Hi, we want a robot vacuum cleaner for our home range, made for us under contract, 50,000 a year. It should sell at about €130, so the robot can't cost more than €45 at the factory gate. The buyers have hard floors and short rugs and want no phone app: one press and it cleans. It has to go under furniture with 105 mm of room and turn round between chair legs 400 mm apart. Keep it under 3.2 kg with a proper hold for carrying it in one hand.

Rate it at 14.4 V and 25 W, with an hour's run on a charge and a full charge within ten hours. It should travel at 0.2 m/s or more, hold half a litre of dirt (call it 150 g), and get over rug edges and door bars 8 mm high. It mustn't drive off stairs, and it has to notice furniture anywhere across its front. Dirt collects along skirting boards, so it should reach a little past its own body. Emptying it and clearing hair from its intake must need no tools.

It has to use the dock and adapter we already sell. The adapter gives 18 V at 0.35 A through a 5.5 × 2.1 mm barrel plug. The dock touches the robot's nose with two contacts, one above the other, 45 and 59 mm above the floor, and sends a 38 kHz infrared signal that the robot must see from all round. How it's built and who makes the pieces is up to you.

## Design

**What a 3 kg robot meets on the floor**

I plan for 2.85 kg plus 0.15 kg of dirt, so 29 N. Rolling on a rug takes perhaps 15% of that, 4.4 N. At 0.26 m/s a collision carries ½ × 3 × 0.26² = 0.1 J. The €45 limit rules out costly sensors.

**Decisions**

1. **A round body, 360 mm across and 95 mm high, without a map.** A scanning turret about 20 mm high on the 86 mm top would reach 106 mm and miss the height limit, besides its cost. The robot wanders and turns at obstacles instead. Its axle lies 10 mm behind the centre, so it sweeps a radius of 190 mm when it turns on the spot, inside the 400 mm gap.

2. **A driven roller does the lifting, and the fan carries the dirt.** Suction alone would have to work through a mouth of 134 × 34 mm. Even 10 litres a second gives only 2.2 m/s there. The roller's tufts reach 1.5 mm below the floor line and flick dirt up a ramp. Its motor gives 0.008 N m at 6,000 rpm. Two stages, 44/12 × 32/22 = 5.33, make that 1,125 rpm and about 0.034 N m after losses, or 1.6 N at the tips.

3. **The bin fills the rear and slides out backward.** Lifting it out upward would need another lid in the top, about 173 mm wide. Inside it measures about 168 × 96 × 40 mm, which leaves 0.6 litre after its sloped edge and thumb wells. The filter lies flat above the dirt, with more than 300 cm² of pleated media in a 148 × 34 mm frame. Foam gaskets seal the ports. A sprung key in the rear rim releases the bin.

4. **A 60 mm impeller sits directly on its motor.** At 13,000 rpm its rim runs at 41 m/s, and ½ρu² is about 1 kPa; the real suction is to be tested. Shaft power is 0.007 N m × 1,361 rad/s = 9.5 W. Rubber grommets hold the fan. The air leaves through 22 slots in the rear underside, about 470 mm² against 380 mm² at the bin's outlet.

5. **Each wheel's gear case is also its suspension arm.** A gear motor in line with the axle would be simpler. But even one 40 mm long would reach inboard to y = 78 mm, and on the right the roller's gear case extends out to y = 91 mm at that height. So the motor sits 63 mm ahead, inside the pivot, and three 12:48 stages fill the arm.
   - Speed: 4,500 rpm / 64 = 70 rpm, or 0.26 m/s on 70 mm wheels.
   - Force: 0.0035 N m × 64, less about 10% a stage, gives 0.16 N m. I rate it at 0.15 N m, or 4.3 N a tyre and 8.6 N in all, against 4.4 N needed.
   - Teeth: the 0.6 N m peak puts 36 N on the last pair. That is about 31 MPa at the root of acetal teeth 5 mm wide, acceptable for short stalls.
   - Bearings: sintered bushes, 6 mm outboard and 4 mm inboard.
   - Droop: 63 × sin 16° = 17 mm. A spring gives about 5.5 N at the tyre. With about 11 N on each tyre, drive starts to jack the body up only at (11 − 5.5) × 63/35 = 10 N.

6. **Skids go ahead of the caster.** A 24 mm roller climbs an 8 mm bar badly. Two runners 5 mm above the floor lift the nose first, so the caster meets only 5 mm. The roller's guard has a 33° front for the same reason.

7. **One bumper slides and swings on a single pin.** Two half bumpers would put a joint at the nose, where the contacts and the infrared dome must be. Its lower edge runs 10 mm above the floor: at 20 mm, low chair runners would pass under it. 10 mm still clears 8 mm bars, and the side brushes' bristles pass below. The bumper moves back 4 mm onto two switches. Hit at one side, it swings about 1° and closes only that side's switch. Three downward sensors stand at a radius of 153 mm. The front one is 36 mm ahead of the trailing caster's contact, so the robot has 0.14 s to stop.

8. **Side brushes stand out at the diagonals.** They turn at 150 rpm, 144 mm from the centre with a 54 mm reach. That takes them to 198 mm, 18 mm past the body. A wall alongside stays out of their reach, so the controller works along skirting boards in slanting touches. With the wall 38° off the heading, a brush sweeps 2 × √(54² − 36²) = 80 mm of it, so touches 60 mm apart overlap.

9. **Twelve nickel-metal hydride AA cells.** 14.4 V × 2.1 Ah = 30.2 Wh. Cells of 1.8 Ah would last 1.04 hours at 25 W, and ageing would soon cut that to less than the hour. Lithium cells would be lighter, but they need protection and a finer charger, and the mass limit doesn't call for them. Charging at 0.27 A takes 2.1/0.27 × 1.2 = 9.3 hours. A step-up and step-down stage holds that current from the 18 V supply as the pack's voltage rises.

10. **A fold-up handle in the top.** It is glass-filled nylon on two 3 mm steel pins. The pins lie between the top shell and the disc over it. A lift pulls on the disc, whose six screws pass it to the shell, and six more pass it to the chassis. Raised, its tails stop against the wheel housings.

**Which process for which pieces**

- Shells, chassis, bin and housings: injection-moulded ABS. At 50,000 a year the moulds pay, and they put bosses, wells and ducts into few pieces. Shell walls are 2.5 mm and small housings 2 mm, with 0.5° draft on most faces and 3.5° where mould halves shut along the pull.
- Wheel gear cases: moulded PA6-GF30, for stiff shaft spacing. Gears: moulded acetal, quiet and cheap.
- Roller core: sawn and drilled ABS rod. A moulded 20 mm solid would sink, and the 39 staples need solid floors to their holes.
- Wheel shafts, caster stem and headed axles: cold-headed steel. Gaskets, mesh and lip: die cut. Tyres and bumper strip: compression-moulded rubber.
- Bought: brushed motors, side brush gear motors, battery, filter, switches, bushes, the roller's ball bearing, the warning label, connectors and screws.

**Cables**

No cable crosses a joint that turns endlessly. Wires to the wheel arms and the bumper have wide last bends as slack. Board sockets of one kind share one pin-out, so a misplaced plug does no harm. The three leads to the top hang in loops and are plugged in with the top held 120 mm above.

**Assembly**

1. Fit sensors, switches, caster, side brush motors and the sprung bumper carrier to the chassis.
2. Lay in the finished wheel arms, hook their springs and screw down the housings.
3. Add roller drive, gaskets, fan, main board and leads.
4. Screw on the bumper with its dome, contacts and strip.
5. Slide in the bin, plug in the top and screw it on from below.
6. Fit bottom cover, battery, door, roller, guard and side brushes.

**Service**

- By hand: bin, filter, roller guard, roller and caster.
- With a screwdriver: side brushes (one screw each) and battery (two screws).

**Check against the brief**

- Width and height: met, 360 and 95 mm, with 105 mm of room; turning sweeps 380 of the 400 mm between chair legs, apart from the brushes' bristles, which bend.
- Mass: met by estimate, 2.85 kg empty of the 3.2 kg allowed.
- 14.4 V: met, 12 × 1.2 V. 25 W: to be tested. Fan (0.9 A), roller (0.4 A) and side brushes (0.1 A each) take 21.6 W, which leaves 3.4 W for wheels and board. But at full torque the roller's motor gives 5.0 W at its shaft, and 0.4 A would need 87% efficiency, more than such motors reach. Its real load must be measured, and the fan slowed if the sum passes 25 W.
- One hour: 30.2 / 25 = 1.21 hours with a new pack. Once the pack has lost 17% of its capacity, the hour is missed. After that the fan must run slower or the pack be replaced; the buyer is to be asked which. Ageing and thick rugs are to be tested.
- Charge: to be tested. By calculation it takes 9.3 hours, but the cells would need 10.1 if they take in 1.3 times their capacity instead of 1.2. The charging stage must then give more than 2.1 × 1.3/10 = 0.273 A. At 12 × 1.5 V that is 4.9 W of the adapter's 6.3 W; the losses are to be worked out.
- Speed: met, 0.26 m/s against 0.2 m/s.
- Dirt: missed. The bin has about 0.6 litre of room, but half a litre lying level would be 32 mm deep and cover the inlet. The inlet must open above that depth, which needs a new layout of ramp, filter and outlet. Whether roller and air lift grit that high is to be tested.
- 8 mm bars: to be tested. While the wheels cross one, the bumper's edge dips to 10 − 8 × 60/127 = 6 mm, so it may take a rug edge close behind the bar for furniture. Square on, the tyres need a grip of √(35² − 27²)/27 = 0.82 at the bar's edge; if they slip, their tread or size must change.
- Stairs: to be tested. No sensor looks down at the rear, so it may back up only over floor it has just crossed.
- Furniture: met across the front half for anything taller than 10 mm. What is lower passes under the bumper, as 8 mm bars must.
- Reach past the body: met where the robot touches a wall about 9 to 67° off its heading; missed for a wall straight ahead or alongside. The one alongside stays 38 mm beyond the bristles. So the robot works along skirting boards in slanting touches, 60 mm apart; their spacing is to be tested, and they cost time.
- Dock and adapter: contact heights and plug met; signal range and the view from all round to be tested.
- No tools for emptying and for hair in the intake: met; guard and roller come out by hand.
- One press, no phone: met. The separate main switch must stay on, also for charging.
- Carrying: missed. The handle folds up for one hand, but its hinge lies 52 mm ahead of the body's centre, so the robot hangs nose up. Its strength is open too. The hinge must move back over the centre of mass, and handle, pins and screws must be pull-tested before anyone carries it.
- €45: not costed. Brushed motors, the nickel pack, no mapping and few large mouldings serve it. Pieces, moulds and assembly must be priced before release.

Other trade-offs: the roller head doesn't float over uneven floors, brushed motors wear, and the top isn't meant to be stood on. Someone will tread on it, though: it may crack, and without brakes it can roll away underfoot. So a label beside the button warns against standing on it. That doesn't settle the hazard: the top must still be worked out for a person's weight, and the wheels need a brake, or arm stops that yield under such a load and let the body down onto feet.

The model that follows doesn't have the handle's new hinge, the higher inlet, or the brake or feet yet. All three hold up its release, and so do the controller's program for the touches along skirting boards, which is still to be written, and its test.

design.py (build123d, millimetres) builds the pieces and their assembly, and ends with product, the parts list, where each made piece names the folder of its shop programs. Its other words: bodies: what moves as one, the first standing still; joins: how the copies of a body hold; joints: a tree, each at 0 in the pose drawn; after: joints that move first; holds_by: the pair that keeps a setting, or hand, or load; lifted: off the floor for this move; stops: copies that meet at the end of a range; couples: gears, screws, belts and cables; followers: pushed along until they touch; rolls: how it runs on the floor; springs: their two ends; cables: drawn only; order: each copy with the way it comes from, and how far; show: about six seconds of the product at work; comes_out: pulls right out; along: threaded on before the wire is fixed; limbs: a latch, tab or flap that bends as part of its piece; yearly: how many are made in a year; spec: the ratings, loads, sizes and flows of such a product; turn: leaves its place by turning; drives: what moves each axis; tools: tool points with their payload. Part 1 of 4:

FILE: design.py
"""Robot vacuum cleaner with two side brushes, a roller and a rear bin. X points forward, Y to the left, Z up from the floor."""
import functools
import math

from build123d import *


# Mouldings and their screws
WALL, THIN, RIB = 2.5, 2, 1.6  # shells, small housings, ribs
DRAFT = 0.5
LEAN = math.tan(math.radians(DRAFT))
SHUT = 3.5  # degrees, of edges along which the halves of a mould shut on each other
SHUT_LEAN = math.tan(math.radians(SHUT))
COVE, THIN_COVE, SMALL_COVE = WALL / 2, THIN / 2, 0.6  # radii of inside corners: in shells, in small housings, on thin blades and in close quarters
GATE_RELIEF = 0.8  # depth of the pockets that clear a gate's vestige
BOSS, PILOT, PILOT_DEPTH, SCREW_HOLE = 6, 2.3, 10.5, 3.2  # for 2.9 mm thread-forming screws
SCREW_PLAY = 0.2  # of machine screws in their holes
WASHER_D, WASHER_T, PENNY = 9, 0.8, (4.3, 16, 1.2)  # ISO 7093 M3; a penny washer's bore, outside and thickness
TIGHT, PLAY, LOOSE = 0.08, 0.15, 0.25  # on the diameter: pressed, running on a ground pin, running on a moulded or headed one
END_PLAY, LEAD_IN, COUNTERSINK = 0.3, 0.3, 5.5
PIN, SNUG, PIN_FLOOR = 3, 0.03, 0.8  # ISO 2338 pins, their press in plastics, the floor of their blind seats
PIN_HEAD, PIN_TIP = (5, 1), 2.5  # headed axles and their knurled tips

# Body
BODY_R, EDGE_R, EDGE_Z = 177, 176, 77  # foot of the side wall, its upper edge
CREST_R, RIM_R, TOP_Z = 158.5, 156, 86  # the rim's crest, its inner edge, the top
REAR_TOP, REAR_EDGE = 88, (79.5, 84)  # the rear rim: its crest, its outer edge at the sides and at the back
SKIRT_Z, BUMPER_Z, APRON_Z = 26, 20, 10  # lower edge of the rear wall, underside of the bumper's carrier, lower edge of the bumper
SPLIT_X, SPLIT_SLANT, BUMPER_GAP = 5, 41, 10  # where the rear rim ends, its slant in plan, the gap to the bumper
BASE_Z = 12  # underside of the chassis
FLOOR_Z = BASE_Z + WALL
BASE_R, NOSE_R = 158, 163  # flat of the underside, front rim of the chassis
DECK_Z, DECK_R, DECK_HOLE_R = 79, RIM_R + WALL, 137  # the shell's deck under the disc
DECK_FRONT_R = RIM_R - 0.7  # it goes down past the lip of the fitted bumper
DECK_UNDER = DECK_Z - WALL
SHELL_INSIDE = [(DECK_R + (DECK_UNDER - SKIRT_Z) * SHUT_LEAN, SKIRT_Z), (DECK_R, DECK_UNDER)]  # inner edge of the walls that end the rear rim
SHELL_POSTS = [(x, s * y) for x, y in ((92, 107), (-68, 128), (-108, 100)) for s in (1, -1)]
FLOOR_RIBS = [((-2.2, 0), (-2.2, 72)), ((-9, 8), (42.5, 8)), ((-2.2, 72), (92, 72)), ((99, 37), (126, 37)), ((92, 46), (92, 126)),
              ((-51.5, 128), (-90, 128)), ((-108, 89), (-108, 113))]  # on the left side
COVER_X, COVER_Y, COVER_TAPER, COVER_SCREWS = 4, 123, 6, [(x, s * y) for x, y in ((16, 60), (112, 37), (84, 117)) for s in (1, -1)]
SKID_X, SKID_Y, SKID_Z = (110, 127, 135, 155), 25, 5  # two runners lift the nose onto a sill before the caster meets it
PROPS = [(-28, 2, 9, 9), (-32, 68, 9, 9), (26, -26, 9, 9), (73, 30, 5, 10)]  # posts round the fan that carry the disc: x, y, and their cross
SHELF_PAD, PROP_GAP = (15, 101), 0.2  # here the disc bears on the deck, and this on a wheel's housing
RIB_TOP, DISC_RIBS, DISC_RIB_R = 21.5, (48, 110, 158), (38, 80, 110)
SHELL_POST_Z, TOWER_BORE = 44, 6.6
SPRUE_AT, GATE_W = (21, 0), 8  # the chassis' gate, and the pocket for it in the bottom cover
PANEL_ANGLE, PANEL_R, PANEL_T, PANEL_Z, PANEL_SIZE = 116, 174.5, 2.2, 50, (70, 26)  # recess for switch and socket
ROCKER_AT, ROCKER_CUT, JACK_AT, JACK_D = 8, (19.2, 13), -12, 8
VENT_ANGLES, VENT_R, VENT_W = range(124, 146, 2), (162, 172), 2.4  # exhaust grilles

# Top disc, handle and button
DISC_R, RING_R, FIELD_R, FIELD_Z = 151, 137, 129, 83.5
BAND_FLAT, BAND_HALF, BAND_Z = 26, 33, 83.7
DISH_X, DISH_HALF, DISH_DEPTH, DISH_SWEEP = 99, 57, 7.5, 34
SCALLOP_R = (17.2, 21)
DISC_SCREW_R, DISC_SCREW_ANGLES, CUP_Z = 143, (20, 62, 128), 73
HANDLE_R, HANDLE_W, HANDLE_ANGLE, HANDLE_TOP, HANDLE_GAP = 122.5, 17, 65, 84.8, 0.8
HANDLE_Z, TROUGH_ANGLE, HANDLE_WELL = 77.7, 56, 10.9
HANDLE_AXIS_Z, HANDLE_PIN_L, HANDLE_SWING, HANDLE_BEARINGS = 80, 30, 90, (-12.8, 11.5)
TAIL_L, TAIL_T, TAIL_DROP = 20, 4, 10  # the levers under the disc that stop the raised handle
BUTTON_L, BUTTON_W, BUTTON_TOP, BUTTON_GAP = 43, 15, 85.2, 0.7
BUTTON_GUIDE_Y, KEYPAD_Z, KEYPAD, KEYPAD_SCREW_X = 26.5, 73, (42, 20), 16
WARNING, WARNING_AT = (40, 40, 0.1), (0, 70)  # label on the flat of the cross band
TACT_H, TACT_TRAVEL, BUTTON_FLOAT = 5, 0.25, 0.4  # 6 x 6 tactile switch; the button lies on it, clear of the disc

# Bumper
DOME_X, DOME_R, DOME_TOP, COLLAR_R, COLLAR_Z = 163, 11, 95, 12.5, 84
DOME_Z, DOME_WALL = 82.5, 1.5
RETURN_FOOT = 0.3  # width at the foot of the ribs in the bumper's ends
STRIP_R, STRIP_Z, STRIP_ANGLE = 180, (24.5, 38), 88
CONTACT_Z, CONTACT_L, CONTACT_H, CONTACT_PROUD = (45, 59), 22, 6, 3
CONTACT_T, CONTACT_TAB, CONTACT_DEPTH, CONTACT_FOLD = 0.4, 12, 6.1, 2.4
BUMP, GUIDE_X, GUIDE_PIN, GUIDE_PLAY = 4, 163, 5, 0.3  # travel; the pin on the centre line that it slides along and swings about
CARRIER_R, CARRIER_ANGLE, CARRIER_TOP = (162, 174), 86, BUMPER_Z + WALL
BUMPER_BOSS_R, BUMPER_BOSS_ANGLES, BUMPER_BOSS_TOP = 171, (12, 72), 32
KEEPER, STAY = (153, 24.5), (18, 157)  # posts that keep the carrier down; its ends rest against the stays
PADDLE_X, PADDLE_Y, PADDLE_TOP = 153, (32, 64), 33
BUMP_SPRING_Y, BUMP_SPRING_Z, BUMP_SPRING = 37, 28, (7, 0.5, 20)  # outside, wire, fitted length
SPRING_PEG = 4
SWITCH, SWITCH_PITCH, SWITCH_FOOT, SWITCH_HOLE = (12.8, 6.5, 5.8), 6.5, 1.5, 2  # 13 x 6 lever microswitch
LEVER_AT, LEVER_L, LEVER_LIFT, SWITCH_PRESSED = (-5.4, 5.3), 10.8, 12.5, 6.1
BUMP_SWITCH, BUMP_RIB = (PADDLE_X - BUMP - SWITCH_PRESSED, 56, 24), 1.8
# Hit on one side, the bumper swings until that paddle stops, while its other end stays against its stay
BUMP_SWING = BUMP / (STAY[1] + BUMP_SWITCH[1] + (SWITCH_PITCH + BUMP_RIB) / 2)  # radians
SWUNG_BACK, SWUNG_ASIDE = BUMP_SWING * STAY[1], BUMP_SWING * (GUIDE_X - STAY[0])

# Wheel modules; W runs inboard from the gear case's outer face
AXLE_X, TRACK, WHEEL_R, WHEEL_W, HUB_R, TYRE_STRETCH = -10, 260, 35, 20, 30.7, 0.5
MODULE, SHIFT, BACKLASH, FACE, PINION, GEAR = 0.7, 0.3, 0.12, 5, 12, 48
STAGE = MODULE * (PINION + GEAR) / 2
ARM = 3 * STAGE
PIVOT_X, ARM_DROP = AXLE_X + ARM, 16
LAYER, PINION_L = FACE + 0.4, 6
FIRST_W, WEB_Z = THIN + 0.4, (FACE - THIN) / 2
CASE_Y, CASE_SPLIT, CASE_W = 117.5, 14.5, 20.6
CASE_R, CASE_NOSE = 20.5, 14.5
CASE_EARS = [(-24, 0), (60, -19.5), (42, 24)]
SLEEVE_D, SLEEVE_L, TRUNNION_D = 28.4, 7, 12
BIG_BUSH, SMALL_BUSH = (6, 10, 6), (4, 8, 4)  # sintered bushes: bore, outside, length
HEX, HEX_L, SEAT_L, SHAFT_END_W, SHAFT_COLLAR = 5, 6, 3.7, -12, 9
INNER_BUSH_W = FIRST_W + 2 * LAYER + SEAT_L + END_PLAY
STOP_PEG, STOP_PEG_D, STOP_PEG_Y = (25, 14), 6, 82
ARM_SPRING, ARM_SPRING_V, ARM_SPRING_W, HORN_U, ANCHOR_WEB = (7, 0.9, 100), 32, 17.5, 65, 6.5
WELL_X, WELL_Y = (-50, 29.5, 72), (95, 118.1, 142)  # rear, front of the wheel, front of the arm
HOUSING_TOP = 74
ANCHOR_PEG, ANCHOR_PEG_BACK, ANCHOR_PEG_GAP = 3, 1.75, 0.4  # the spring's peg, its place on the post, its gap under the housing
HOUSING_SCREWS = [(-58.5, 103), (-30, 150.5), (80.5, 106)]
LIFT_SWITCH = (9, 85, 29.1)
# The faces of a 370 motor, a 365 motor and a 25 mm gear motor: can, length, boss, radius and thread of the two screws
WHEEL_MOTOR, BIG_MOTOR, BRUSH_MOTOR = (24.4, 30.8, 6.4, 8.5, 3), (27.7, 32.6, 10, 8, 2.5), (25, 40, 7, 8.5, 3)
WHEEL_SHAFT, WHEEL_SHAFT_L, BIG_SHAFT, BIG_SHAFT_L, BORE_FLOOR = 2, 8.2, 2.3, 12.5, 1  # pinions and impeller stop on the floors of their bores
WHEEL_SCREW, SPOKES = 2.5, 6

# Caster
CASTER_X, TRAIL, CASTER_R, CASTER_W = 125, 8, 12, 14
FORK_HOLES, FORK_EARS = (PIN_TIP - SNUG, PIN + PLAY), (CASTER_W / 2 + 0.3, CASTER_W / 2 + 3.05)  # left and right; inner and outer face
CASTER_WELL_R, CASTER_ROOF, STEM, FORK_Z, FORK_D = 21.5, 36, 5, 25.5, 30
SWIVEL_BUSH, SWIVEL_FLANGE, STEM_COLLAR = (STEM, 9, 8), (13, 2), (8, 1.2)  # flanged sintered bush
SWIVEL_Z = CASTER_ROOF - SWIVEL_FLANGE[1]
SOCKET_TOP, FORK_TOP, STEM_TOP = SWIVEL_Z + SWIVEL_BUSH[2], SWIVEL_Z - STEM_COLLAR[1], 46
STEM_RING, RING_ROOM = (4, 1), (7.2, 1.3)  # an O-ring over the bush snaps into the stem's groove; the caster pulls out by hand

# Side brushes
BRUSH_AT, BRUSH_R, TUFTS, BRISTLES, TUFT_SPREAD, BRUSH_PHASE = (114, 88), 54, 8, 7, 34, (25, 25)
BRUSH_PAD_Z, BRUSH_WELL_R, BRUSH_FLARE = 24, 12, (18, 16.5)  # the flare's mouth and its top
BRUSH_SHAFT, BRUSH_FLAT, BRUSH_SHAFT_L, BRUSH_SCREW = 4, 3.5, 12, 2
BRUSH_HUB_R, BRUSH_HUB_T, BRUSH_HOLE_R, FELT, FELT_GAP = 11.5, 4.4, 23, (10.8, 2), 1.6
TUFT_Z, TUFT_D, TUFT_ROOT, TUFT_DROOP = 12.4, 2.6, (-6.5, 5), 20  # height at the hub's rim, from where the bound root is measured

# Roller
ROLLER_X, ROLLER_Z, ROLLER_R, CORE_R, CORE_L, NECK = -32, 19.8, 21.3, 10, 144.5, (10, 7)  # the tufts reach 1.5 below the floor
ROLLER_ROWS, ROLLER_RINGS, ROLLER_PITCH, ROLLER_TWIST = 3, 13, 10, 10
ROLLER_TUFT, TUFT_DEPTH, TUFT_TIGHT, TUFT_SPLAY, BRISTLE_D = 3, 5, 0.06, 8, 0.9
SPIGOT, KEY_PEG, KEY_PEG_R, PIN_SEAT = (7, 7), (2.5, 3), 6.8, (2.45, 6.5)  # diameter and depth of the holes in the core's ends
CHAMBER_R, CHAMBER_Y, THROAT_Y, POCKET_Y = 22.1, 75.5, 55, 88
CAP, CAP_L, SQUARE, SQUARE_L = 14, 11.5, 6, 6.4
BEARING, BEARING_RING, BEARING_W = (12, 18, 4), 13.6, 0.8  # sealed ball bearing 6701, its inner ring, the lip that it stops on
ROLLER_TEETH = (44, 22, 32)  # cluster's wheel and pinion, roller gear
CLUSTER_V = MODULE * (ROLLER_TEETH[1] + ROLLER_TEETH[2]) / 2
ROLLER_MOTOR_V = CLUSTER_V + MODULE * (PINION + ROLLER_TEETH[0]) / 2
DRIVE_RADII, DRIVE_SPLIT, DRIVE_W, DRIVE_FACE = (14.7, 18.9, 14.5), 10.6, 15.6, 4
DRIVE_FIRST_W, DRIVE_LAYER, DRIVE_WEB_Z = BEARING_W + BEARING[2] + END_PLAY, DRIVE_FACE + 0.4, (DRIVE_FACE - THIN) / 2
DRIVE_EARS, DRIVE_FOOT, DRIVE_FOOT_W = [(20.5, 34), (-20.5, 34)], 27, 4.8
GUARD_X, GUARD_Z, MOUTH_X, MOUTH_Y, RAMP_TOP = (-60.3, 2), 4.5, (-48.3, -14.5), 67, (-62.8, 26.5)
GUARD_RAMP, GUARD_RIB_Y, GUARD_SWING = 33, 71, 14  # slope of its front, the ribs that locate it, the angle that it is hooked in at
HOOK_Y, HOOK_T, HOOK_TOE = (60, 70), 1.8, 1.7
LATCH_X, LATCH_Y, LATCH_Z, LATCH_T, LATCH_BARB = (2.5, 10.5), (24, 31), (6, 25), 1.5, 0.9  # a finger and the thumb pinch the two
LIP, LIP_GAP = (2 * MOUTH_Y, 10, 1), 0.8  # its edge leads, and runs clear of a hard floor

# Fan; heights from the motor's face
FAN_AT, IMPELLER_R, EYE_R, BLADES, BLADE_TOP, IMPELLER_Z, IMPELLER_T = (26, 36, 51), 30, 13, 7, 8, 3, 1.2
VOLUTE_R, VOLUTE_STEP, OUTLET, SCROLL_H = 34, 2.8, (22, -40), 13.2
DUCT_R, DUCT_TOP, DUCT_END, DUCT_BEND = 20, 24.5, -86.7, (-42, -62)
FAN_MOUNTS = [(-28, 37), (34, 36), (2, -44)]
GROMMET = (BOSS, 9, 12, 1.8, 1.5)  # bore, groove, flange, flange's thickness, panel

# Bin
KEY_W, KEY_NOTCH, KEY_R = 52, 53.2, 152
BAY_X, BAY_END, BAY_Y, BAY_TOP, BAY_WALL = -66, -148, 87, 74.5, 3
BIN_X, BIN_Y, BIN_STEP, BIN_RIM, BIN_TOP = -68.4, 86.5, 50, 55.5, 74
BIN_PUSH, GRIP_AT, GRIP_D = 0.5, (-170, 0), 64  # the bin goes this far past its catch
INLET, OUTLET_PORT = (0, 33.5, 100, 13), (FAN_AT[1], 66, 38, 10)  # y, z, width, height
GASKET_W, GASKET_T, SEAL_W, SEAL_T, SEAL_GAP = 4, 4, 3.2, 2, 1.25  # soft open-cell polyurethane foam, about 6 kPa at this squeeze
TRAY_T, TRAY_INSET, MESH_T = 1.6, 1.6, 0.5
FILTER, FILTER_X, FILTER_T, FILTER_TIGHT, PLEATS, MEDIA_T = (34, 148), -99, 10, 0.2, 58, 0.4
BEAD_X, BEAD_L, BEAD_Z, BEAD_H = -110, 12, 48.5, 0.9
TAB_W, TAB_Z, TAB_T, TAB_SLIT, THUMB_WELL = 20, 41, 1.15, 2.4, (6, 46)  # the lid's thumb tabs; depth and top of the wells behind them
KEY_X, KEY_FLOOR, KEY_STEM_Z, BARB_X, BARB_H = -164, 68.5, 66.5, (-145, -139), 1.7
KEY_HINGE, KEY_TRUNNION, KEY_SWING, KEY_LEVER_W, KEY_SCREW_Y = (-122, 70.6), 4, 5.5, 30, 20
KEY_FOOT = KEY_HINGE[1] + (KEY_FLOOR - KEY_HINGE[1] + (EDGE_R + 0.2 + KEY_HINGE[0]) * math.sin(math.radians(KEY_SWING))) / math.cos(math.radians(KEY_SWING))
KEY_SPRING, FLAP = (12.5, 0.7, 14), (106, 22, 0.05)

# Battery, boards and sensors
BATTERY, BATTERY_X, BATTERY_TOP = (52, 88, 30), 71, 46  # twelve AA cells in two rows
DOOR, DOOR_T, DOOR_SCREW_Y, DOOR_SEAT, PAD, PAD_Y = (60, 130), 3.5, 59, 1.9, (40, 12, 3), 31
LEAD_WAY = (49, 93, -54)  # room for two fingers on the pack's plug, and for the loop of its lead
PACK_SOCKET_AT, PACK_SOCKET, PACK_PLUG_L = (66, -49.6), (10, 6, 10), 4
BOARD, BOARD_AT, BOARD_T = (62, 132), (107, 0, 56), 1.6
BOARD_HOLES = [(-25, 60), (-25, -60), (17, 60), (17, -60), (-19, 0)]
SENSOR, SENSOR_EAR, SENSOR_R, SENSOR_ANGLES = (7, 16, 10), 13, 153, (0, 59, -59)

# Wiring
PH, XH = 2, 2.5  # pitches of the JST plugs for signals and for power
JST = {PH: (3.9, (-2.8, 1.7), 6, 8), XH: (4.9, (-3.4, 2.35), 7, 9.8)}  # length beyond the pins, sides, height, height with the plug
SIGNAL, POWER = 1.2, 1.6  # 26 and 22 AWG over the insulation
BEND, CRIMP = 3.5, 3  # radius of a wire's bends in diameters, its length in the plug
BOARD_TOP, LOW_LANE, HIGH_LANE = BOARD_AT[2] + BOARD_T, 70.5, 73.5
WIRE_GUIDE_X, WIRE_GUIDE_Y, LOOP_Z = (-14, 73), 85, 26
REAR_ROW, FRONT_ROW, SIDE_ROW, FRONT_DROP = 80.5, 133.5, 61.5, 144.5
# Sockets of one kind have one pin-out, so a lead in the wrong one does no harm: PH2 for small motors, PH3 for sensors, PH4 for charging,
# PH7 for wheels; XH2 for the main switch, XH3 for the battery, XH4 for the fan. Spare ways stay empty
SOCKETS = {  # middle, direction of the row, pins, pitch
    "battery": ((REAR_ROW, -46), 90, 3, XH), "roller": ((REAR_ROW, -33), 90, 2, PH), "fan": ((REAR_ROW, -22), 90, 4, XH), "button": ((REAR_ROW, -10), 90, 3, PH),
    "main switch": ((90, -46), 0, 2, XH), "charging socket": ((93, 38), 0, 4, PH),
    "receiver": ((FRONT_ROW, 0), 90, 3, PH), "contacts": ((FRONT_ROW, 11), 90, 4, PH), "front drop": ((FRONT_ROW, -13), 90, 3, PH),
    **{f"{hand} {name}": ((x, s * y), *row) for s, hand in ((1, "left"), (-1, "right")) for name, x, y, *row in (
        ("wheel", 94.5, SIDE_ROW, 0, 7, PH), ("drop", 108, SIDE_ROW, 0, 3, PH), ("brush", 116.5, SIDE_ROW, 0, 2, PH), ("bump", FRONT_ROW, 29, 90, 3, PH))}}

ADD, CUT, KEEP = Mode.ADD, Mode.SUBTRACT, Mode.INTERSECT
ON_BASE = (Align.CENTER, Align.CENTER, Align.MIN)
ORIGIN = [(0, 0)]
SIDES = (1, -1)
FAR = 220  # beyond the body


def polar(r, angle):
    return r * math.cos(math.radians(angle)), r * math.sin(math.radians(angle))


def both(spots):
    """Each spot, and its twin on the right side."""
    return [(x, s * y) for s in SIDES for x, y in spots]


def shifted(spots, by):
    return [(x + by[0], y + by[1]) for x, y in spots]


HANDLE_END = polar(HANDLE_R, HANDLE_ANGLE)
HANDLE_PIN_Y = HANDLE_END[1] + sum(HANDLE_BEARINGS) / 2
BUTTON_FLANGE = BAND_Z - WALL - BUTTON_FLOAT
TRAY_Z = BIN_RIM + SEAL_GAP
TRAY_TOP = TRAY_Z + TRAY_T
MESH = [side - TRAY_T / 2 for side in FILTER]  # it lies within the fillet of its seat
DISC_SCREWS = both([polar(DISC_SCREW_R, a) for a in DISC_SCREW_ANGLES])
KEYPAD_SCREWS = [(s * KEYPAD_SCREW_X, 0) for s in SIDES]
BUMPER_SCREWS = both([polar(BUMPER_BOSS_R, a) for a in BUMPER_BOSS_ANGLES])
SWITCH_SCREWS = both([(BUMP_SWITCH[0] + 1, BUMP_SWITCH[1] - (SWITCH[0] + BOSS) / 2 - 0.3)])
BOARD_SCREWS = shifted(BOARD_HOLES, BOARD_AT)
DOOR_SCREWS = both([(BATTERY_X, DOOR_SCREW_Y)])
FAN_SCREWS = shifted(FAN_MOUNTS, FAN_AT)
FAN_SEAT_Z = FAN_AT[2] + SCROLL_H - GROMMET[3]
FAN_POST_TOP = FAN_SEAT_Z + GROMMET[4] + 2 * GROMMET[3] - 0.5  # the washer squeezes the grommet
DRIVE_SCREWS = [(ROLLER_X + s * DRIVE_FOOT, -CHAMBER_Y - DRIVE_FOOT_W) for s in SIDES]
SENSOR_PLACES = [Location((*polar(SENSOR_R, a), FLOOR_Z), (0, 0, a + 180 * (a > 0))) for a in SENSOR_ANGLES]
SENSOR_SCREWS = [tuple((place * Pos(0, SENSOR_EAR)).position)[:2] for place in SENSOR_PLACES]
SENSOR_SEAT_Z = FLOOR_Z + SENSOR[2] - THIN
PANEL = Plane((*polar(PANEL_R, PANEL_ANGLE), PANEL_Z), x_dir=(*polar(1, PANEL_ANGLE + 90), 0), z_dir=(*polar(1, PANEL_ANGLE), 0))
GUIDE_TOP, GUIDE_ROOF = CARRIER_TOP + 0.3, CARRIER_TOP + 1
KEEPERS, STAYS = both([KEEPER]), both([STAY])
KEY_SCREWS, KEY_BOSS_TOP = both([(KEY_HINGE[0] - KEY_TRUNNION / 2 - 2.9, KEY_SCREW_Y)]), KEY_HINGE[1] + KEY_TRUNNION / 2 + 0.1
ANCHOR_X, ANCHOR_TOP = AXLE_X + HORN_U - ARM_SPRING[2], WHEEL_R + ARM_SPRING_V - ARM_SPRING[1] / 2


# Outlines

def rect(x0, x1, y0, y1, r=0):
    with BuildSketch() as outline:
        with Locations(((x0 + x1) / 2, (y0 + y1) / 2)):
            Rectangle(abs(x1 - x0), abs(y1 - y0))
        if r:
            fillet(outline.vertices(), r)
    return outline.sketch


def centred(size, at=(0, 0), grow=0, r=0):
    return rect(at[0] - size[0] / 2 - grow, at[0] + size[0] / 2 + grow, at[1] - size[1] / 2 - grow, at[1] + size[1] / 2 + grow, r)


def cross(at, size, rib):
    return centred((size[0], rib), at) + centred((rib, size[1]), at)


def rounds(spots, d):
    with BuildSketch() as outline:
        with Locations(*spots):
            Circle(d / 2)
    return outline.sketch


def poly(*points):
    clockwise = sum(a[0] * b[1] - b[0] * a[1] for a, b in zip(points, points[1:] + points[:1])) < 0
    with BuildSketch() as outline:
        Polygon(*(points[::-1] if clockwise else points), align=None)
    return outline.sketch


def slot(a, b, width):
    with BuildSketch() as outline:
        SlotCenterPoint(((a[0] + b[0]) / 2, (a[1] + b[1]) / 2), b, width)
    return outline.sketch


def rounded(outline, r, *corners):
    """The outline with the corners nearest to the given points rounded."""
    with BuildSketch() as sketch:
        add(outline)
        fillet([sketch.vertices().sort_by_distance(corner)[0] for corner in corners], r)
    return sketch.sketch


def coved(points, size, *corners):
    """A polygon with a smooth blend, which reaches size along both sides, in each of the given corners."""
    toward = lambda a, b: Vector(*a) + (Vector(*b) - Vector(*a)).normalized() * size * (a in corners)
    with BuildSketch() as outline:
        with BuildLine():
            for before, at, after in zip(points[-1:] + points, points, points[1:] + points[:1]):
                if at in corners:
                    Bezier(toward(at, before), at, toward(at, after))
                Line(toward(at, after), toward(after, at))
        make_face()
    return outline.sketch


def sector(r0, r1, a0, a1):
    with BuildSketch() as outline:
        with BuildLine():
            inner, outer = CenterArc((0, 0), r0, a0, a1 - a0), CenterArc((0, 0), r1, a0, a1 - a0)
            Line(inner @ 0, outer @ 0)
            Line(inner @ 1, outer @ 1)
        make_face()
    return outline.sketch


def belt(*circles):
    """The outline drawn taut round circles (x, y, r) that are listed anticlockwise."""
    pairs = list(zip(circles, circles[1:] + circles[:1]))
    normals = [math.degrees(math.atan2(b[1] - a[1], b[0] - a[0]) - math.acos((a[2] - b[2]) / math.dist(a[:2], b[:2]))) for a, b in pairs]
    with BuildSketch() as outline:
        with BuildLine():
            for (a, b), before, normal in zip(pairs, normals[-1:] + normals, normals):
                CenterArc(a[:2], a[2], before, (normal - before) % 360)
                Line(*shifted([polar(a[2], normal)], a), *shifted([polar(b[2], normal)], b))
        make_face()
    return outline.sketch


def hexagon(flats):
    return poly(*[polar(flats / math.sqrt(3), 60 * k) for k in range(6)])


def teeth(count, shift, phase=0):
    """Involute spur teeth of 20 degrees; phase 0 has a tooth on +X, phase 0.5 a gap."""
    pitch, angle = MODULE * count / 2, math.radians(20)
    base, tip, root = pitch * math.cos(angle), pitch + MODULE * (1 + shift), pitch - MODULE * (1.25 - shift)
    involute = lambda a: math.tan(a) - a
    thick = MODULE * (math.pi / 2 + 2 * shift * math.tan(angle)) - BACKLASH / 2
    half = lambda r: math.degrees(thick / 2 / pitch + involute(angle) - involute(math.acos(min(base / r, 1))))
    low = max(base, root)
    flank = [low, (low + tip) / 2, tip]
    with BuildSketch() as outline:
        with BuildLine() as rim:
            edges = []
            for k in range(count):
                mid, after = ((k + phase + j) * 360 / count for j in (0, 1))
                for s in SIDES:
                    edges.append(Edge.make_three_point_arc(*[polar(r, mid + s * half(r)) for r in flank]))
                    if low > root:
                        edges.append(Edge.make_line(polar(root, mid + s * half(low)), polar(low, mid + s * half(low))))
                edges.append(Edge.make_line(polar(tip, mid - half(tip)), polar(tip, mid + half(tip))))
                edges.append(Edge.make_line(polar(root, mid + half(low)), polar(root, after - half(low))))
            add(edges)
        make_face()
    return outline.sketch


# Features: each acts on the part that is being built

def plate(outline, z0, z1, mode=ADD):
    """A straight extrusion."""
    extrude(outline.moved(Pos(0, 0, z0)), z1 - z0, dir=(0, 0, 1), mode=mode)


def drafted(outline, z0, z1, mode=ADD, draft=DRAFT):
    """An extrusion that has the outline at z0 and narrows toward z1."""
    with BuildPart() as prism:
        extrude([face if face.normal_at().Z > 0 else -face for face in outline.faces()], abs(z1 - z0), taper=draft)
    add((prism.part if z1 > z0 else prism.part.mirror(Plane.XY)).moved(Pos(0, 0, z0)), mode=mode)


def posts(spots, z0, z1, d, mode=ADD):
    """Round bosses or cores with draft, of diameter d at their narrow end z1."""
    radii = (d / 2 + abs(z1 - z0) * LEAN, d / 2)
    with Locations(*[(x, y, min(z0, z1)) for x, y in spots]):
        Cone(*(radii if z1 > z0 else radii[::-1]), abs(z1 - z0), align=ON_BASE, mode=mode)


def pins(spots, z0, z1, d, mode=ADD):
    with Locations(*[(x, y, min(z0, z1)) for x, y in spots]):
        Cylinder(d / 2, abs(z1 - z0), align=ON_BASE, mode=mode)


def holes(spots, z0, z1, d):
    pins(spots, z0, z1, d, CUT)


def pilots(spots, mouth, end, mode=CUT):
    """Cored holes for thread-forming screws, of PILOT on average."""
    posts(spots, mouth, end, PILOT - abs(end - mouth) * LEAN, mode)


def lead_ins(spots, z, d, way):
    """Chamfers the mouths at z of bores that run the given way along Z."""
    radii = (d / 2 + LEAD_IN, d / 2 - LEAD_IN)
    with Locations(*[(x, y, z + way * LEAD_IN) for x, y in spots]):
        Cone(*(radii if way > 0 else radii[::-1]), 2 * LEAD_IN, mode=CUT)


def hex_lead_in(z, way):
    """Chamfers the mouth at z of a hexagonal hole on the axis."""
    turned([(0, z), (HEX / 2 + 0.8, z), (HEX / 2 - 0.1, z + way * 0.9), (0, z + way * 0.9)], CUT)


def countersinks(spots, z):
    """Seats for countersunk screws in a face at z that looks down."""
    with Locations(*[(x, y, z) for x, y in spots]):
        Cone(COUNTERSINK / 2, 1, COUNTERSINK / 2 - 1, align=ON_BASE, mode=CUT)


def turned(profile, mode=ADD, at=(0, 0), arc=360):
    """Revolves (radius, z) points about an upright axis; a part turn is centred on +X."""
    section = poly(*profile) if isinstance(profile, list) else profile
    revolve(section.moved(Pos(*at) * Rot(0, 0, -arc / 2 if arc < 360 else 180) * Rot(90, 0, 0)).faces(), Axis((*at, 0), (0, 0, 1)), arc, mode=mode)


def rooted_posts(spots, z0, z1, d, sunk=1):
    """Posts with a fillet round their roots on the wall at z0, into which they reach by sunk."""
    r, foot = d / 2 + abs(z1 - z0) * LEAN, z0 - math.copysign(sunk, z1 - z0)
    section = rounded(poly((0, foot), (r + THIN_COVE + 0.1, foot), (r + THIN_COVE + 0.1, z0), (r, z0), (d / 2, z1), (0, z1)), THIN_COVE, (r, z0))
    for at in spots:
        turned(section, at=at)


def across(outline, y0, y1, mode=ADD):
    """Extrudes an outline of (x, z) points along Y."""
    extrude(outline.moved(Pos(0, y0, 0) * Rot(90, 0, 0)), y1 - y0, dir=(0, 1, 0), mode=mode)


def lengthwise(outline, x0, x1, mode=ADD):
    """Extrudes an outline of (y, z) points along X."""
    extrude(outline.moved(Plane.YZ.offset(x0).location), x1 - x0, dir=(1, 0, 0), mode=mode)


def sharp_edges(part, inside=True):
    """The edges at which two faces of a part meet in an inside corner, or else in an outside one."""
    seen, found = {}, ShapeList()
    for face in part.faces():
        for edge in face.edges():
            normal = face.normal_at(edge @ 0.5)
            if edge in seen and normal.get_angle(seen[edge]) > 50 and (normal.cross(seen[edge]).dot(edge % 0.5) < 0) == inside:
                found.append(edge)
            seen[edge] = normal
    return found


def level(edges, z):
    """Those of the edges that lie flat at z."""
    return ShapeList(edge for edge in edges if all(abs((edge @ t).Z - z) < 1e-4 for t in (0, 0.3, 1)))


def rooted(part, z, r):
    """The walls or posts of a part that stand in a floor at z, each with a fillet round its root."""
    with BuildPart(mode=Mode.PRIVATE) as row:
        for solid in part.solids():
            with BuildPart() as post:
                add(solid)
                plate(rect(-FAR, FAR, -FAR, FAR), z, z - WALL)
                fillet(level(sharp_edges(post.part), z), r)
                plate(rect(-FAR, FAR, -FAR, FAR), z, z - WALL, CUT)
    return row.part


def port(window, grow=0):
    return centred(window[2:], window[:2], grow, r=2 + max(grow, 0))


def mirrored(part, plane):
    with BuildPart() as twin:
        add(part.mirror(plane))
    return twin.part


# The outside

def behind(ahead=0):
    """Plan of all that lies behind the slanted ends of the rear rim, moved forward by ahead."""
    x, back = SPLIT_X + ahead, (FAR - RIM_R + 8) * math.tan(math.radians(SPLIT_SLANT))
    x += 8 * math.tan(math.radians(SPLIT_SLANT))
    return poly((x, RIM_R - 8), (x - back, FAR), (-FAR, FAR), (-FAR, -FAR), (x - back, -FAR), (x, 8 - RIM_R))


def rim_z(r):
    return TOP_Z - (r - CREST_R) * (TOP_Z - EDGE_Z) / (EDGE_R - CREST_R)


def rim_outside(foot, lip):
    """Section of the bumper's wall and sloping rim, from the wall's foot to the lip of the inner edge."""
    top = [(EDGE_R, EDGE_Z - 0.6), (EDGE_R - 0.8, rim_z(EDGE_R - 0.8)), (CREST_R, TOP_Z), (RIM_R + 0.6, TOP_Z), (RIM_R, TOP_Z - 0.6)]
    return [(BODY_R, foot), *top, (RIM_R - 0.2, lip)]


def rim_inside(foot, lip, t=WALL):
    drop = t * 1.12
    return [(RIM_R + t - 0.3, lip), (RIM_R + t, rim_z(max(RIM_R + t, CREST_R)) - drop), (EDGE_R - t, rim_z(EDGE_R - t) - drop), (BODY_R - t, foot)]


def under_crown(t, low=60):
    """All that lies under the disc's crown and ring, moved in by t."""
    with BuildPart() as plug:
        with BuildSketch(Plane.XZ):
            with BuildLine():
                edge = DISC_R - t
                Polyline((0, TOP_Z - t), (0, low), (edge + 0.5, low), (edge - 0.1, TOP_Z - t - 0.8), (edge - 0.9, TOP_Z - t), (RING_R, TOP_Z - t), (FIELD_R, FIELD_Z - t))
                TangentArc((0, TOP_Z - t), (FIELD_R, FIELD_Z - t), tangent=(1, 0))
            make_face()
        revolve(axis=Axis((0, 0, 0), (0, 0, 1)))
    return plug.part


@functools.cache
def under_disc(t):
    """All that lies under the disc's skin, moved in by t."""
    low, half = 60, HANDLE_W / 2 + HANDLE_GAP + t
    dish_z = TOP_Z - 1.5 - DISH_DEPTH - t
    with BuildPart() as plug:
        add(under_crown(t, low))
        with BuildPart(mode=CUT):  # the cross band, which fades where the crown comes down to it
            across(poly((-BAND_HALF, TOP_Z + 0.3 - t), (-BAND_FLAT, BAND_Z - t), (BAND_FLAT, BAND_Z - t), (BAND_HALF, TOP_Z + 0.3 - t)), -FIELD_R, FIELD_R)
            pins(ORIGIN, low, DOME_TOP, 2 * FIELD_R - 2, KEEP)
        with BuildPart(mode=CUT):  # finger dish behind the handle
            with BuildSketch(Plane.YZ.offset(DISH_X)):
                with BuildLine():
                    end, axis_z = DISH_HALF * 1.5, dish_z + DISH_SWEEP + t
                    rise = DISH_DEPTH * 1.5 ** 2
                    ThreePointArc((-end, dish_z + rise), (0, dish_z), (end, dish_z + rise))
                    Polyline((end, dish_z + rise), (end, axis_z), (-end, axis_z), (-end, dish_z + rise))
                make_face()
            revolve(axis=Axis((DISH_X, 0, axis_z), (0, 1, 0)), revolution_arc=70)
            mirror(about=Plane.YZ.offset(DISH_X))
            pins(ORIGIN, low, DOME_TOP, 2 * HANDLE_R, KEEP)
        trough = [(HANDLE_R - half, HANDLE_Z - t), (HANDLE_R + half, HANDLE_Z - t), (HANDLE_R + half + 0.3, TOP_Z + 1), (HANDLE_R - half - 0.3, TOP_Z + 1)]
        turned(coved(trough, HANDLE_GAP + t / 2, trough[1]), CUT, arc=2 * HANDLE_ANGLE - 4 - t)
        turned([(0, low), (SCALLOP_R[0] - 0.5 + t, low), (SCALLOP_R[0] + t, DECK_Z + 1 - t), (SCALLOP_R[1] + 0.6 + t, TOP_Z + 1 - t), (0, TOP_Z + 1)], CUT, at=(DOME_X + 0.5, 0))
    return plug.part


def ring_rib(r, width, root, tip):
    """Section of a rib that runs round the axis, with draft."""
    half = width / 2 - abs(tip - root) * LEAN
    return [(r - width / 2, root), (r + width / 2, root), (r + half, tip), (r - half, tip)]


def button_outline(grow=0):
    return slot((0, (BUTTON_W - BUTTON_L) / 2), (0, (BUTTON_L - BUTTON_W) / 2), BUTTON_W + 2 * grow)


def handle_wells(grow=0):
    return rounds(both(shifted([HANDLE_END], (-0.4, -1.6))), 2 * (HANDLE_WELL + grow))


def trough_ends(grow, top=TOP_Z):
    """The trough is open at both ends, where the handle's tails swing down"""
    half, low = HANDLE_W / 2 + HANDLE_GAP + grow, CUP_Z - 5
    with BuildPart() as ends:
        plate(sector(HANDLE_R - half, HANDLE_R + half, -HANDLE_ANGLE, HANDLE_ANGLE), low, top)
        drafted(poly((0, 0), polar(FAR, -TROUGH_ANGLE), (FAR, 0), polar(FAR, TROUGH_ANGLE)), TOP_Z, low, CUT, SHUT)
    return ends.part


def make_top_disc():
    (x, y), under = HANDLE_END, BAND_Z - WALL
    ends = HANDLE_PIN_Y - HANDLE_PIN_L / 2, HANDLE_PIN_Y + HANDLE_PIN_L / 2
    with BuildPart() as disc:
        add(under_disc(0))
        with BuildPart(mode=CUT) as hollow:
            add(under_disc(WALL))
            along_trough = lambda at: at.Z > DECK_Z and abs(math.hypot(at.X, at.Y) - HANDLE_R) < HANDLE_W
            fillet([edge for edge in sharp_edges(hollow.part, inside=False) if edge.length > 2 * HANDLE_W and along_trough(edge.center())], COVE)
        turned([(DECK_HOLE_R, 50), (FAR, 50), (FAR, DECK_Z), (DECK_HOLE_R, DECK_Z)], CUT)
        add(trough_ends(0.4), mode=CUT)
        add(trough_ends(WALL + 1, under - 0.3), mode=CUT)
        plate(handle_wells(), 60, DOME_TOP, CUT)
        for s in SIDES:  # upper halves of the handle's bearings
            for y0, y1, top in ((ends[0], y + HANDLE_BEARINGS[0], FIELD_Z - 0.5), (y + HANDLE_BEARINGS[1], ends[1], FIELD_Z)):
                drafted(rect(x - 4.5, x + 4.5, s * y0, s * y1), top, DECK_Z)
            across(slot((x, DECK_Z - 2), (x, HANDLE_AXIS_Z), PIN + PLAY), s * (ends[0] - 0.2), s * (ends[1] + 0.2), CUT)
        with BuildPart():  # ribs
            turned(ring_rib(-DISC_RIB_R[1], 1.4, TOP_Z, DECK_Z), arc=360 - 2 * DISC_RIBS[0])
            for angle in DISC_RIBS:
                for s in SIDES:
                    start = DISC_RIB_R[1] - 1 if s * angle == DISC_RIBS[0] else DISC_RIB_R[0]  # none lies over the fan
                    drafted(rect(start, DISC_RIB_R[2], -0.7, 0.7).moved(Rot(0, 0, s * angle)), TOP_Z, DECK_Z)
            for at in [prop[:2] for prop in PROPS] + both([SHELF_PAD]):
                drafted(cross(at, (8, 8), 1.4), TOP_Z, DECK_Z)
            add(under_disc(WALL / 2), mode=KEEP)
        posts(DISC_SCREWS, TOP_Z - 1, CUP_Z, BOSS)
        pilots(DISC_SCREWS, CUP_Z, CUP_Z + PILOT_DEPTH)
        posts(KEYPAD_SCREWS, BAND_Z - 1, KEYPAD_Z, BOSS)
        pilots(KEYPAD_SCREWS, KEYPAD_Z, KEYPAD_Z + 8.7)
        posts(both([(0, BUTTON_GUIDE_Y)]), BAND_Z - 1, under - 3, WALL)  # the button's guide pegs
        plate(button_outline(BUTTON_GAP), under - 1, DOME_TOP, CUT)
    return disc.part


def handle_outline(inset=0):
    with BuildSketch() as outline:
        with BuildLine(mode=Mode.PRIVATE):
            arc = CenterArc((0, 0), HANDLE_R, -HANDLE_ANGLE, 2 * HANDLE_ANGLE)
        SlotArc(arc, HANDLE_W - 2 * inset)
    return outline.sketch


def tail_plan(side, grow=0, ahead=FAR):
    x, y = HANDLE_END
    return rect(x - TAIL_L - grow, x + ahead, side * (y - TAIL_T / 2 - grow), side * (y + TAIL_T / 2 + grow))


def make_handle():
    (x, y), roof, foot = HANDLE_END, HANDLE_TOP - WALL, HANDLE_AXIS_Z - TAIL_DROP
    tail = poly(*shifted([(-TAIL_L, HANDLE_Z), (-TAIL_L, foot), (4 - TAIL_L, foot), (6 - TAIL_L, foot + 1), (3, foot + 1), (13, HANDLE_Z), (13, roof + 0.5), (-7.5, roof + 0.5), (-7.5, HANDLE_Z)], (x, 0)))
    with BuildPart() as handle:
        drafted(handle_outline(), HANDLE_Z, HANDLE_TOP, draft=1)
        chamfer(handle.faces().sort_by(Axis.Z)[-1].edges(), 0.8)
        drafted(handle_outline(THIN), HANDLE_Z, roof, CUT, 1)
        turned(ring_rib(HANDLE_R, RIB, roof, HANDLE_Z), arc=2 * HANDLE_ANGLE)
        for s in SIDES:  # bearing and tail at each end
            drafted(rect(x - 3.3, x + 3.3, s * (y - 12), s * (y + 12)) & handle_outline(1), roof, HANDLE_Z)
            with BuildPart():
                across(tail, s * (y - TAIL_T), s * (y + TAIL_T))
                drafted(tail_plan(s, 0.05), HANDLE_TOP, foot, KEEP)
            across(rounds([(x, HANDLE_AXIS_Z)], PIN + PLAY), s * (y - 12), s * (y + 12), CUT)
    return handle.part


def make_button():
    flange = BUTTON_FLANGE
    with BuildPart() as button:
        drafted(button_outline(), flange, BUTTON_TOP)
        fillet(button.faces().sort_by(Axis.Z)[-1].edges(), 1)
        plate(button_outline(THIN) + slot((0, -BUTTON_GUIDE_Y), (0, BUTTON_GUIDE_Y), BOSS), flange - RIB, flange)
        drafted(button_outline(-RIB), flange - RIB, BUTTON_TOP - THIN, CUT)
        posts(ORIGIN, BUTTON_TOP - 1, KEYPAD_Z + TACT_H, 3)  # presses the switch
        holes(both([(0, BUTTON_GUIDE_Y)]), flange - RIB, flange, WALL + 0.25)
    return button.part


@functools.cache
def under_rim(t):
    """All that lies t under the top of the rear rim, which slopes at the sides and flattens toward the back."""
    top, beyond = REAR_TOP - 1.08 * t, 1.5  # the loft runs on past the wall
    side, back = (top + beyond * (z - REAR_TOP) for z in REAR_EDGE)
    r = CREST_R + beyond * (EDGE_R - CREST_R)
    with BuildPart() as plug:
        for place, radius in ((Pos(0, 0, BASE_Z), r), (Pos(0, 0, side) * Rot(0, math.degrees(math.asin((back - side) / r)), 0), r), (Pos(0, 0, top), CREST_R)):
            with BuildSketch(place):
                Circle(radius)
        loft(ruled=True)
    return plug.part


def rear_wall(t, foot):
    return [(EDGE_R - t - 0.1, REAR_TOP + 1), (BODY_R - t, foot)]


@functools.cache
def shell_room(t):
    """The hollow under the rear rim, t inside the skin."""
    with BuildPart() as room:
        turned([(RIM_R - 3, SKIRT_Z - 2), (RIM_R - 3, DECK_UNDER), (RIM_R + t + 0.1, DECK_UNDER), (RIM_R + t + 0.3, REAR_TOP + 1), *rear_wall(t, SKIRT_Z - 2)])
        add(under_rim(t), mode=KEEP)
        drafted(behind(-1.3 * t), SKIRT_Z - 2, DOME_TOP, KEEP)
    return room.part


def bay_mouth(mode):
    half = BAY_Y + 0.1 + (BAY_TOP - SKIRT_Z + 1) * SHUT_LEAN
    drafted(rect(-FAR, BAY_X, -half, half), SKIRT_Z - 1, BAY_TOP, mode, SHUT)


def key_notch(mode):
    drafted(rect(-FAR, 0, -KEY_NOTCH / 2, KEY_NOTCH / 2) - rounds(ORIGIN, 2 * KEY_R - 2), DOME_TOP, BAY_TOP - 1, mode)


def panel_holes():
    return centred(ROCKER_CUT, (ROCKER_AT, 0)) + rounds([(JACK_AT, 0)], JACK_D + 0.2)


def make_top_shell():
    with BuildPart() as shell:
        groove = RIM_R - 0.15, DECK_Z
        turned(coved([groove, (RIM_R, REAR_TOP - 0.6), (RIM_R + 1.6, REAR_TOP + 1), *rear_wall(0, SKIRT_Z), *SHELL_INSIDE, (RIM_R - 3, DECK_UNDER), (RIM_R - 3, DECK_Z)], COVE, groove))
        add(under_rim(0), mode=KEEP)
        drafted(behind(), SKIRT_Z, DOME_TOP, KEEP)
        opening = rounds(ORIGIN, 2 * DECK_HOLE_R) & rect(BAY_X + WALL, FAR, -FAR, FAR)
        for s in SIDES:  # shelves that carry the handle's pins
            opening -= rect(-FAR, HANDLE_END[0] + 3.5, s * (HANDLE_PIN_Y - HANDLE_PIN_L / 2 - 5), s * FAR)
        deck = rounds(ORIGIN, 2 * DECK_FRONT_R) + (rounds(ORIGIN, 2 * DECK_R) & behind(-0.5)) - rounds([(DOME_X, 0)], 2 * COLLAR_R + 1.6)
        plate(deck - opening - handle_wells(0.3) - [tail_plan(s, 0.8, 0) for s in SIDES], DECK_UNDER, DECK_Z)
        with BuildPart(mode=CUT) as room:
            add(shell_room(WALL))
            drafted(rect(-FAR, -RIM_R + 10, -KEY_NOTCH / 2 - WALL, KEY_NOTCH / 2 + WALL), DOME_TOP, SKIRT_Z - 3, CUT)  # cheeks of the key's notch
            drafted(rect(PANEL_R - PANEL_T - 0.3, FAR, -40, 40).moved(Rot(0, 0, PANEL_ANGLE)), DOME_TOP, SKIRT_Z - 3, CUT)  # flat behind the switch panel
            corners = sharp_edges(room.part, inside=False)
            fillet([edge for edge in corners if edge.bounding_box().max.Z > DECK_UNDER + 0.1], COVE)
        for s in SIDES:  # beds of the handle's pins, and lugs that keep them in
            plate(centred((PIN + LOOSE, HANDLE_PIN_L + 0.6), (HANDLE_END[0], s * HANDLE_PIN_Y)), HANDLE_AXIS_Z - PIN / 2, DECK_Z, CUT)
            for k in SIDES:
                plate(centred((4, RIB), (HANDLE_END[0], s * HANDLE_PIN_Y + k * (HANDLE_PIN_L + 0.8 + RIB) / 2)), DECK_Z, HANDLE_AXIS_Z + 0.8)
        bay_mouth(CUT)
        key_notch(CUT)
        plate(rect(BARB_X[0] - 0.05, BARB_X[1] + 1, -9, 9), DECK_UNDER, DECK_Z, CUT)  # the key catches here
        for s in SIDES:  # rails that keep the bin down
            plate(rect(-140, BAY_X - 4, s * 60, s * (60 + RIB)), BAY_TOP, DECK_UNDER)
        rooted_posts(SHELL_POSTS, DECK_UNDER, SHELL_POST_Z, BOSS + 1)
        posts(SHELL_POSTS, DECK_Z, SHELL_POST_Z + PILOT_DEPTH + THIN, 3.4, CUT)
        pilots(SHELL_POSTS, SHELL_POST_Z, SHELL_POST_Z + PILOT_DEPTH)
        rooted_posts(DISC_SCREWS, DECK_UNDER, CUP_Z - WALL, BOSS + 4.4)  # cups for the disc's bosses
        plate(opening, DECK_UNDER - COVE, DECK_Z, CUT)
        posts(DISC_SCREWS, DECK_Z, CUP_Z, BOSS + 0.4, CUT)
        holes(DISC_SCREWS, CUP_Z - WALL, CUP_Z, SCREW_HOLE)
        with BuildSketch(PANEL):
            Rectangle(*PANEL_SIZE)
        extrude(amount=5, mode=CUT)
        with BuildSketch(PANEL):
            add(panel_holes())
        extrude(amount=-4, mode=CUT)
    return shell.part


def bumper_ends(ahead=0, mode=CUT, draft=DRAFT):
    drafted(behind(BUMPER_GAP + ahead), TOP_Z + 1, APRON_Z - 1, mode, draft)


def return_edge(z):
    """A point on the inner edge of the ribs that stiffen the bumper's ends."""
    return BODY_R - WALL - RETURN_FOOT - (z - BUMPER_Z) * SHUT_LEAN, z

def make_bumper():
    lip, dome = DECK_Z + 0.5, [(DOME_X, 0)]
    with BuildPart() as bumper:
        inside, foot = rim_inside(BUMPER_Z, lip), wall_r(APRON_Z)  # the wall runs on down past the carrier, to meet low chair runners
        turned(coved([(foot, APRON_Z), *rim_outside(BUMPER_Z, lip)[1:], *inside[:-1], (foot - WALL, APRON_Z)], COVE, *inside[1:3]), arc=200)
        with BuildPart():  # a rib inside each end
            turned([return_edge(BUMPER_Z), (BODY_R - 1, BUMPER_Z), (EDGE_R - 1.5, EDGE_Z - 1), return_edge(EDGE_Z + 1)], arc=200)
            bumper_ends(RIB / math.cos(math.radians(SPLIT_SLANT)), KEEP)
        bumper_ends()
        with BuildPart():  # collar of the dome
            posts(dome, EDGE_Z - 1, COLLAR_Z, 2 * COLLAR_R)
            turned([(0, 60), (EDGE_R - 1, 60), (EDGE_R - 1, EDGE_Z - 1.5), (EDGE_R - 9, lip), (0, lip)], CUT)
        posts(dome, TOP_Z + 1, DOME_Z, 2 * DOME_R + 0.1, CUT)
        posts(dome, 70, DOME_Z - WALL, 2 * DOME_R - 3, CUT)
        plate(rounds([(DOME_X + DOME_R, 0)], 6) & rounds(dome, 2 * DOME_R + 0.1), DOME_Z - GATE_RELIEF, DOME_Z, CUT)  # under the dome's gate
        holes([(DOME_X - 4.5, 0)], lip, DOME_Z, 4.4)  # for the receiver's lead
        boss = rounds([(BUMPER_BOSS_R, 0)], BOSS) + rect(BUMPER_BOSS_R, BODY_R - WALL + 0.7, -BOSS / 2, BOSS / 2)
        for a in BUMPER_BOSS_ANGLES:
            for s in SIDES:
                drafted(boss.moved(Rot(0, 0, s * a)), BUMPER_BOSS_TOP, CARRIER_TOP)
        pilots(BUMPER_SCREWS, CARRIER_TOP, BUMPER_BOSS_TOP)
        for z in CONTACT_Z:
            lengthwise(centred((CONTACT_TAB + LOOSE, CONTACT_H + TIGHT), (0, z)), EDGE_R - 5, STRIP_R, CUT)
    return bumper.part


def wall_r(z):
    return BODY_R + (EDGE_R - BODY_R) * (z - BUMPER_Z) / (EDGE_Z - 0.6 - BUMPER_Z)


def strip_ends():
    drafted(rect(polar(STRIP_R, STRIP_ANGLE)[0] - 0.4, FAR, -FAR, FAR), *STRIP_Z, KEEP, SHUT)  # the strip's ends lean


def make_bumper_strip():
    low, high = STRIP_Z
    with BuildPart() as strip:
        turned([(wall_r(low), low), (STRIP_R - 1, low), (STRIP_R, low + 1), (STRIP_R - 0.2, high - 3), (wall_r(high) + 0.9, high), (wall_r(high), high)], arc=180)
        strip_ends()
    return strip.part


def make_dome():
    high = DOME_TOP - DOME_Z
    with BuildPart() as dome:
        for t, mode in ((0, ADD), (DOME_WALL, CUT)):
            with BuildSketch(Plane.XZ) as section:  # the dimple turns light from all round down onto the receiver
                Polygon((0, 0), (DOME_R - t, 0), (DOME_R - t - 0.4, high - t), (4, high - t), (0, high - 2.5 - t), align=None)
                fillet(section.vertices().sort_by_distance((DOME_R, high))[0], 5 - t)
            revolve(axis=Axis.Z, mode=mode)
    return dome.part


def contact_channel(depth):
    """A channel of strip: its face lies on z = 0 and its tabs point to +Z."""
    with BuildPart() as channel:
        with BuildSketch(Plane.YZ):
            with Locations((0, depth)):
                RectangleRounded(CONTACT_H, 2 * depth, 1 + CONTACT_T)
                RectangleRounded(CONTACT_H - 2 * CONTACT_T, 2 * (depth - CONTACT_T), 1, mode=CUT)
        extrude(amount=CONTACT_L / 2, both=True)
        across(centred((CONTACT_L, CONTACT_PROUD), (0, CONTACT_PROUD / 2)) + centred((CONTACT_TAB, depth), (0, depth / 2)), -CONTACT_H, CONTACT_H, KEEP)
    return channel.part


def make_contact():
    with BuildPart() as contact:
        add(contact_channel(CONTACT_DEPTH))
        for s in SIDES:  # the tabs' ends, bent over behind the bumper's wall
            plate(rect(-CONTACT_TAB / 2, CONTACT_TAB / 2, s * CONTACT_H / 2, s * (CONTACT_H / 2 + CONTACT_FOLD)), CONTACT_DEPTH - CONTACT_T, CONTACT_DEPTH)
    return contact.part


def key_lever():
    """Side view of the lever from the key's cap to its hinge, and of its barb, whose back is square to the line from the hinge."""
    top, (x, z) = DECK_UNDER - 0.3, KEY_HINGE
    lean = (DECK_UNDER + BARB_H - z) / (x - BARB_X[0])
    back, tip = BARB_X[0] - 0.3 * lean, BARB_X[0] + BARB_H * lean
    return rect(-KEY_R - 1, x + 1, KEY_FOOT, top), poly((back, top), (BARB_X[1], top), (tip + 0.8, DECK_UNDER + BARB_H), (tip, DECK_UNDER + BARB_H))


def key_cheek():
    """Side view of the cheeks that carry the key's trunnions."""
    x, z = KEY_HINGE
    return [(x - 1.9, z), (x + 1.9, z), (x + 1, DECK_UNDER - 2), (x - 9, DECK_UNDER - 2), (x - 9, KEY_FOOT), (x - 2.5, z + 1)]


def make_bin_key():
    stem, x, half, (lever, barb) = [(KEY_X, 0)], KEY_HINGE[0], KEY_LEVER_W / 2, key_lever()
    with BuildPart() as key:
        for t, mode in ((0, ADD), (THIN, CUT)):
            with BuildPart(mode=mode) as cap:
                turned([(KEY_R + t, KEY_FOOT), (EDGE_R + 0.2 - t, KEY_FOOT), (EDGE_R - 0.1 - t, REAR_TOP + 1), (KEY_R + 0.3 + t, REAR_TOP + 1)])
                drafted(rect(-FAR, 0, t - KEY_W / 2, KEY_W / 2 - t), KEY_FOOT, REAR_TOP + 1, KEEP)
                add(under_rim(t + 0.2), mode=KEEP)
                if t:
                    fillet(sharp_edges(cap.part, inside=False) - level(cap.edges(), KEY_FOOT), THIN_COVE)
        with BuildPart():
            across(lever, -half, half)
            pins(ORIGIN, KEY_FLOOR, DECK_Z, 2 * KEY_R + THIN, KEEP)
        fillet(level(sharp_edges(key.part), DECK_UNDER - 0.3), THIN_COVE)
        across(barb, -8, 8)
        across(rect(x, x + KEY_TRUNNION / 2, KEY_FOOT, DECK_UNDER - 0.5), -4, 4)  # the gate's pad
        for s in SIDES:  # cheeks and trunnions
            across(poly(*key_cheek()), s * (half - WALL), s * half)
            across(rounds([KEY_HINGE], KEY_TRUNNION), s * (half - WALL), s * KEY_W / 2)
        with BuildPart():  # spring seat, and the stem whose washer ends the lift
            drafted(cross(stem[0], (KEY_SPRING[0] + 1,) * 2, RIB), REAR_TOP, KEY_FLOOR + KEY_SPRING[2])
            posts(stem, REAR_TOP, KEY_STEM_Z, BOSS)
            add(under_rim(1), mode=KEEP)
        pilots(stem, KEY_STEM_Z, REAR_TOP - 3.6)
    return key.part


def tuft_height(r):
    """Of the tufts' axes, from the point where they meet, which is the origin of hub and tuft."""
    return -r * math.tan(math.radians(TUFT_DROOP))


APEX_Z = TUFT_Z - tuft_height(BRUSH_HUB_R)
TUFT_AXIS = Location((BRUSH_HUB_R, 0, tuft_height(BRUSH_HUB_R)), (0, TUFT_DROOP, 0))


def tuft_root():
    with BuildPart() as root:
        with BuildSketch(Plane(TUFT_AXIS * Plane.YZ.offset(TUFT_ROOT[0]).location)):
            Circle(TUFT_D / 2)
        extrude(amount=TUFT_ROOT[1] - TUFT_ROOT[0])
    return root.part


def make_brush_tuft():
    """A bundle of nylon bristles along +X from the brush's axis. Free, it is straight and ends 3 below the floor, which bends it up and fans it out."""
    start = (TUFT_AXIS * Pos(TUFT_ROOT[1] - 2, 0, 0)).position
    reach, drop = BRUSH_R - start.X, APEX_Z + start.Z
    with BuildPart() as tuft:
        add(tuft_root())
        for k in range(BRISTLES):
            with Locations(Pos(start) * Rot(0, 0, TUFT_SPREAD * (k / (BRISTLES - 1) - 0.5)) * Rot(0, math.degrees(math.atan2(drop, reach)), 0)):
                Box(math.hypot(drop, reach), 0.9, 0.7, align=(Align.MIN, Align.CENTER, Align.CENTER))
    return tuft.part


# Chassis and bumper works

@functools.cache
def bowl(t, top=FAR):
    """The chassis' outer skin moved in by t, as a solid; for t > 0 it rises to top."""
    z, wall_top = BASE_Z + t, SKIRT_Z - 0.3
    with BuildPart() as tub:
        turned([(0, z), (BASE_R + 2 - t / 3, z), (BODY_R - 0.2 - t, SKIRT_Z - 3 + t / 2), (BODY_R - t, wall_top), *([(BODY_R - t, top)] if t else []), (0, top if t else wall_top)])
        drafted(behind(-1.3 * t), SKIRT_Z + 60 * bool(t), BASE_Z - 1, KEEP, DRAFT if t else SHUT)
        turned([(0, z), (BASE_R - t / 3, z), (NOSE_R - 0.1 - t, BASE_Z + 4 + t / 2), (NOSE_R - t, BUMPER_Z), *([(NOSE_R - t, top)] if t else []), (0, top if t else BUMPER_Z)])
    return tub.part


def arch(r, foot):
    """Section of the roller's tunnel, about the roller's axis."""
    with BuildSketch() as outline:
        with BuildLine():
            a = polar(r, SHUT)
            splay = a[0] + (a[1] - foot) * SHUT_LEAN
            ThreePointArc(a, (0, r), (-a[0], a[1]))
            Polyline((-a[0], a[1]), (-splay, foot), (splay, foot), a)
        make_face()
    return outline.sketch
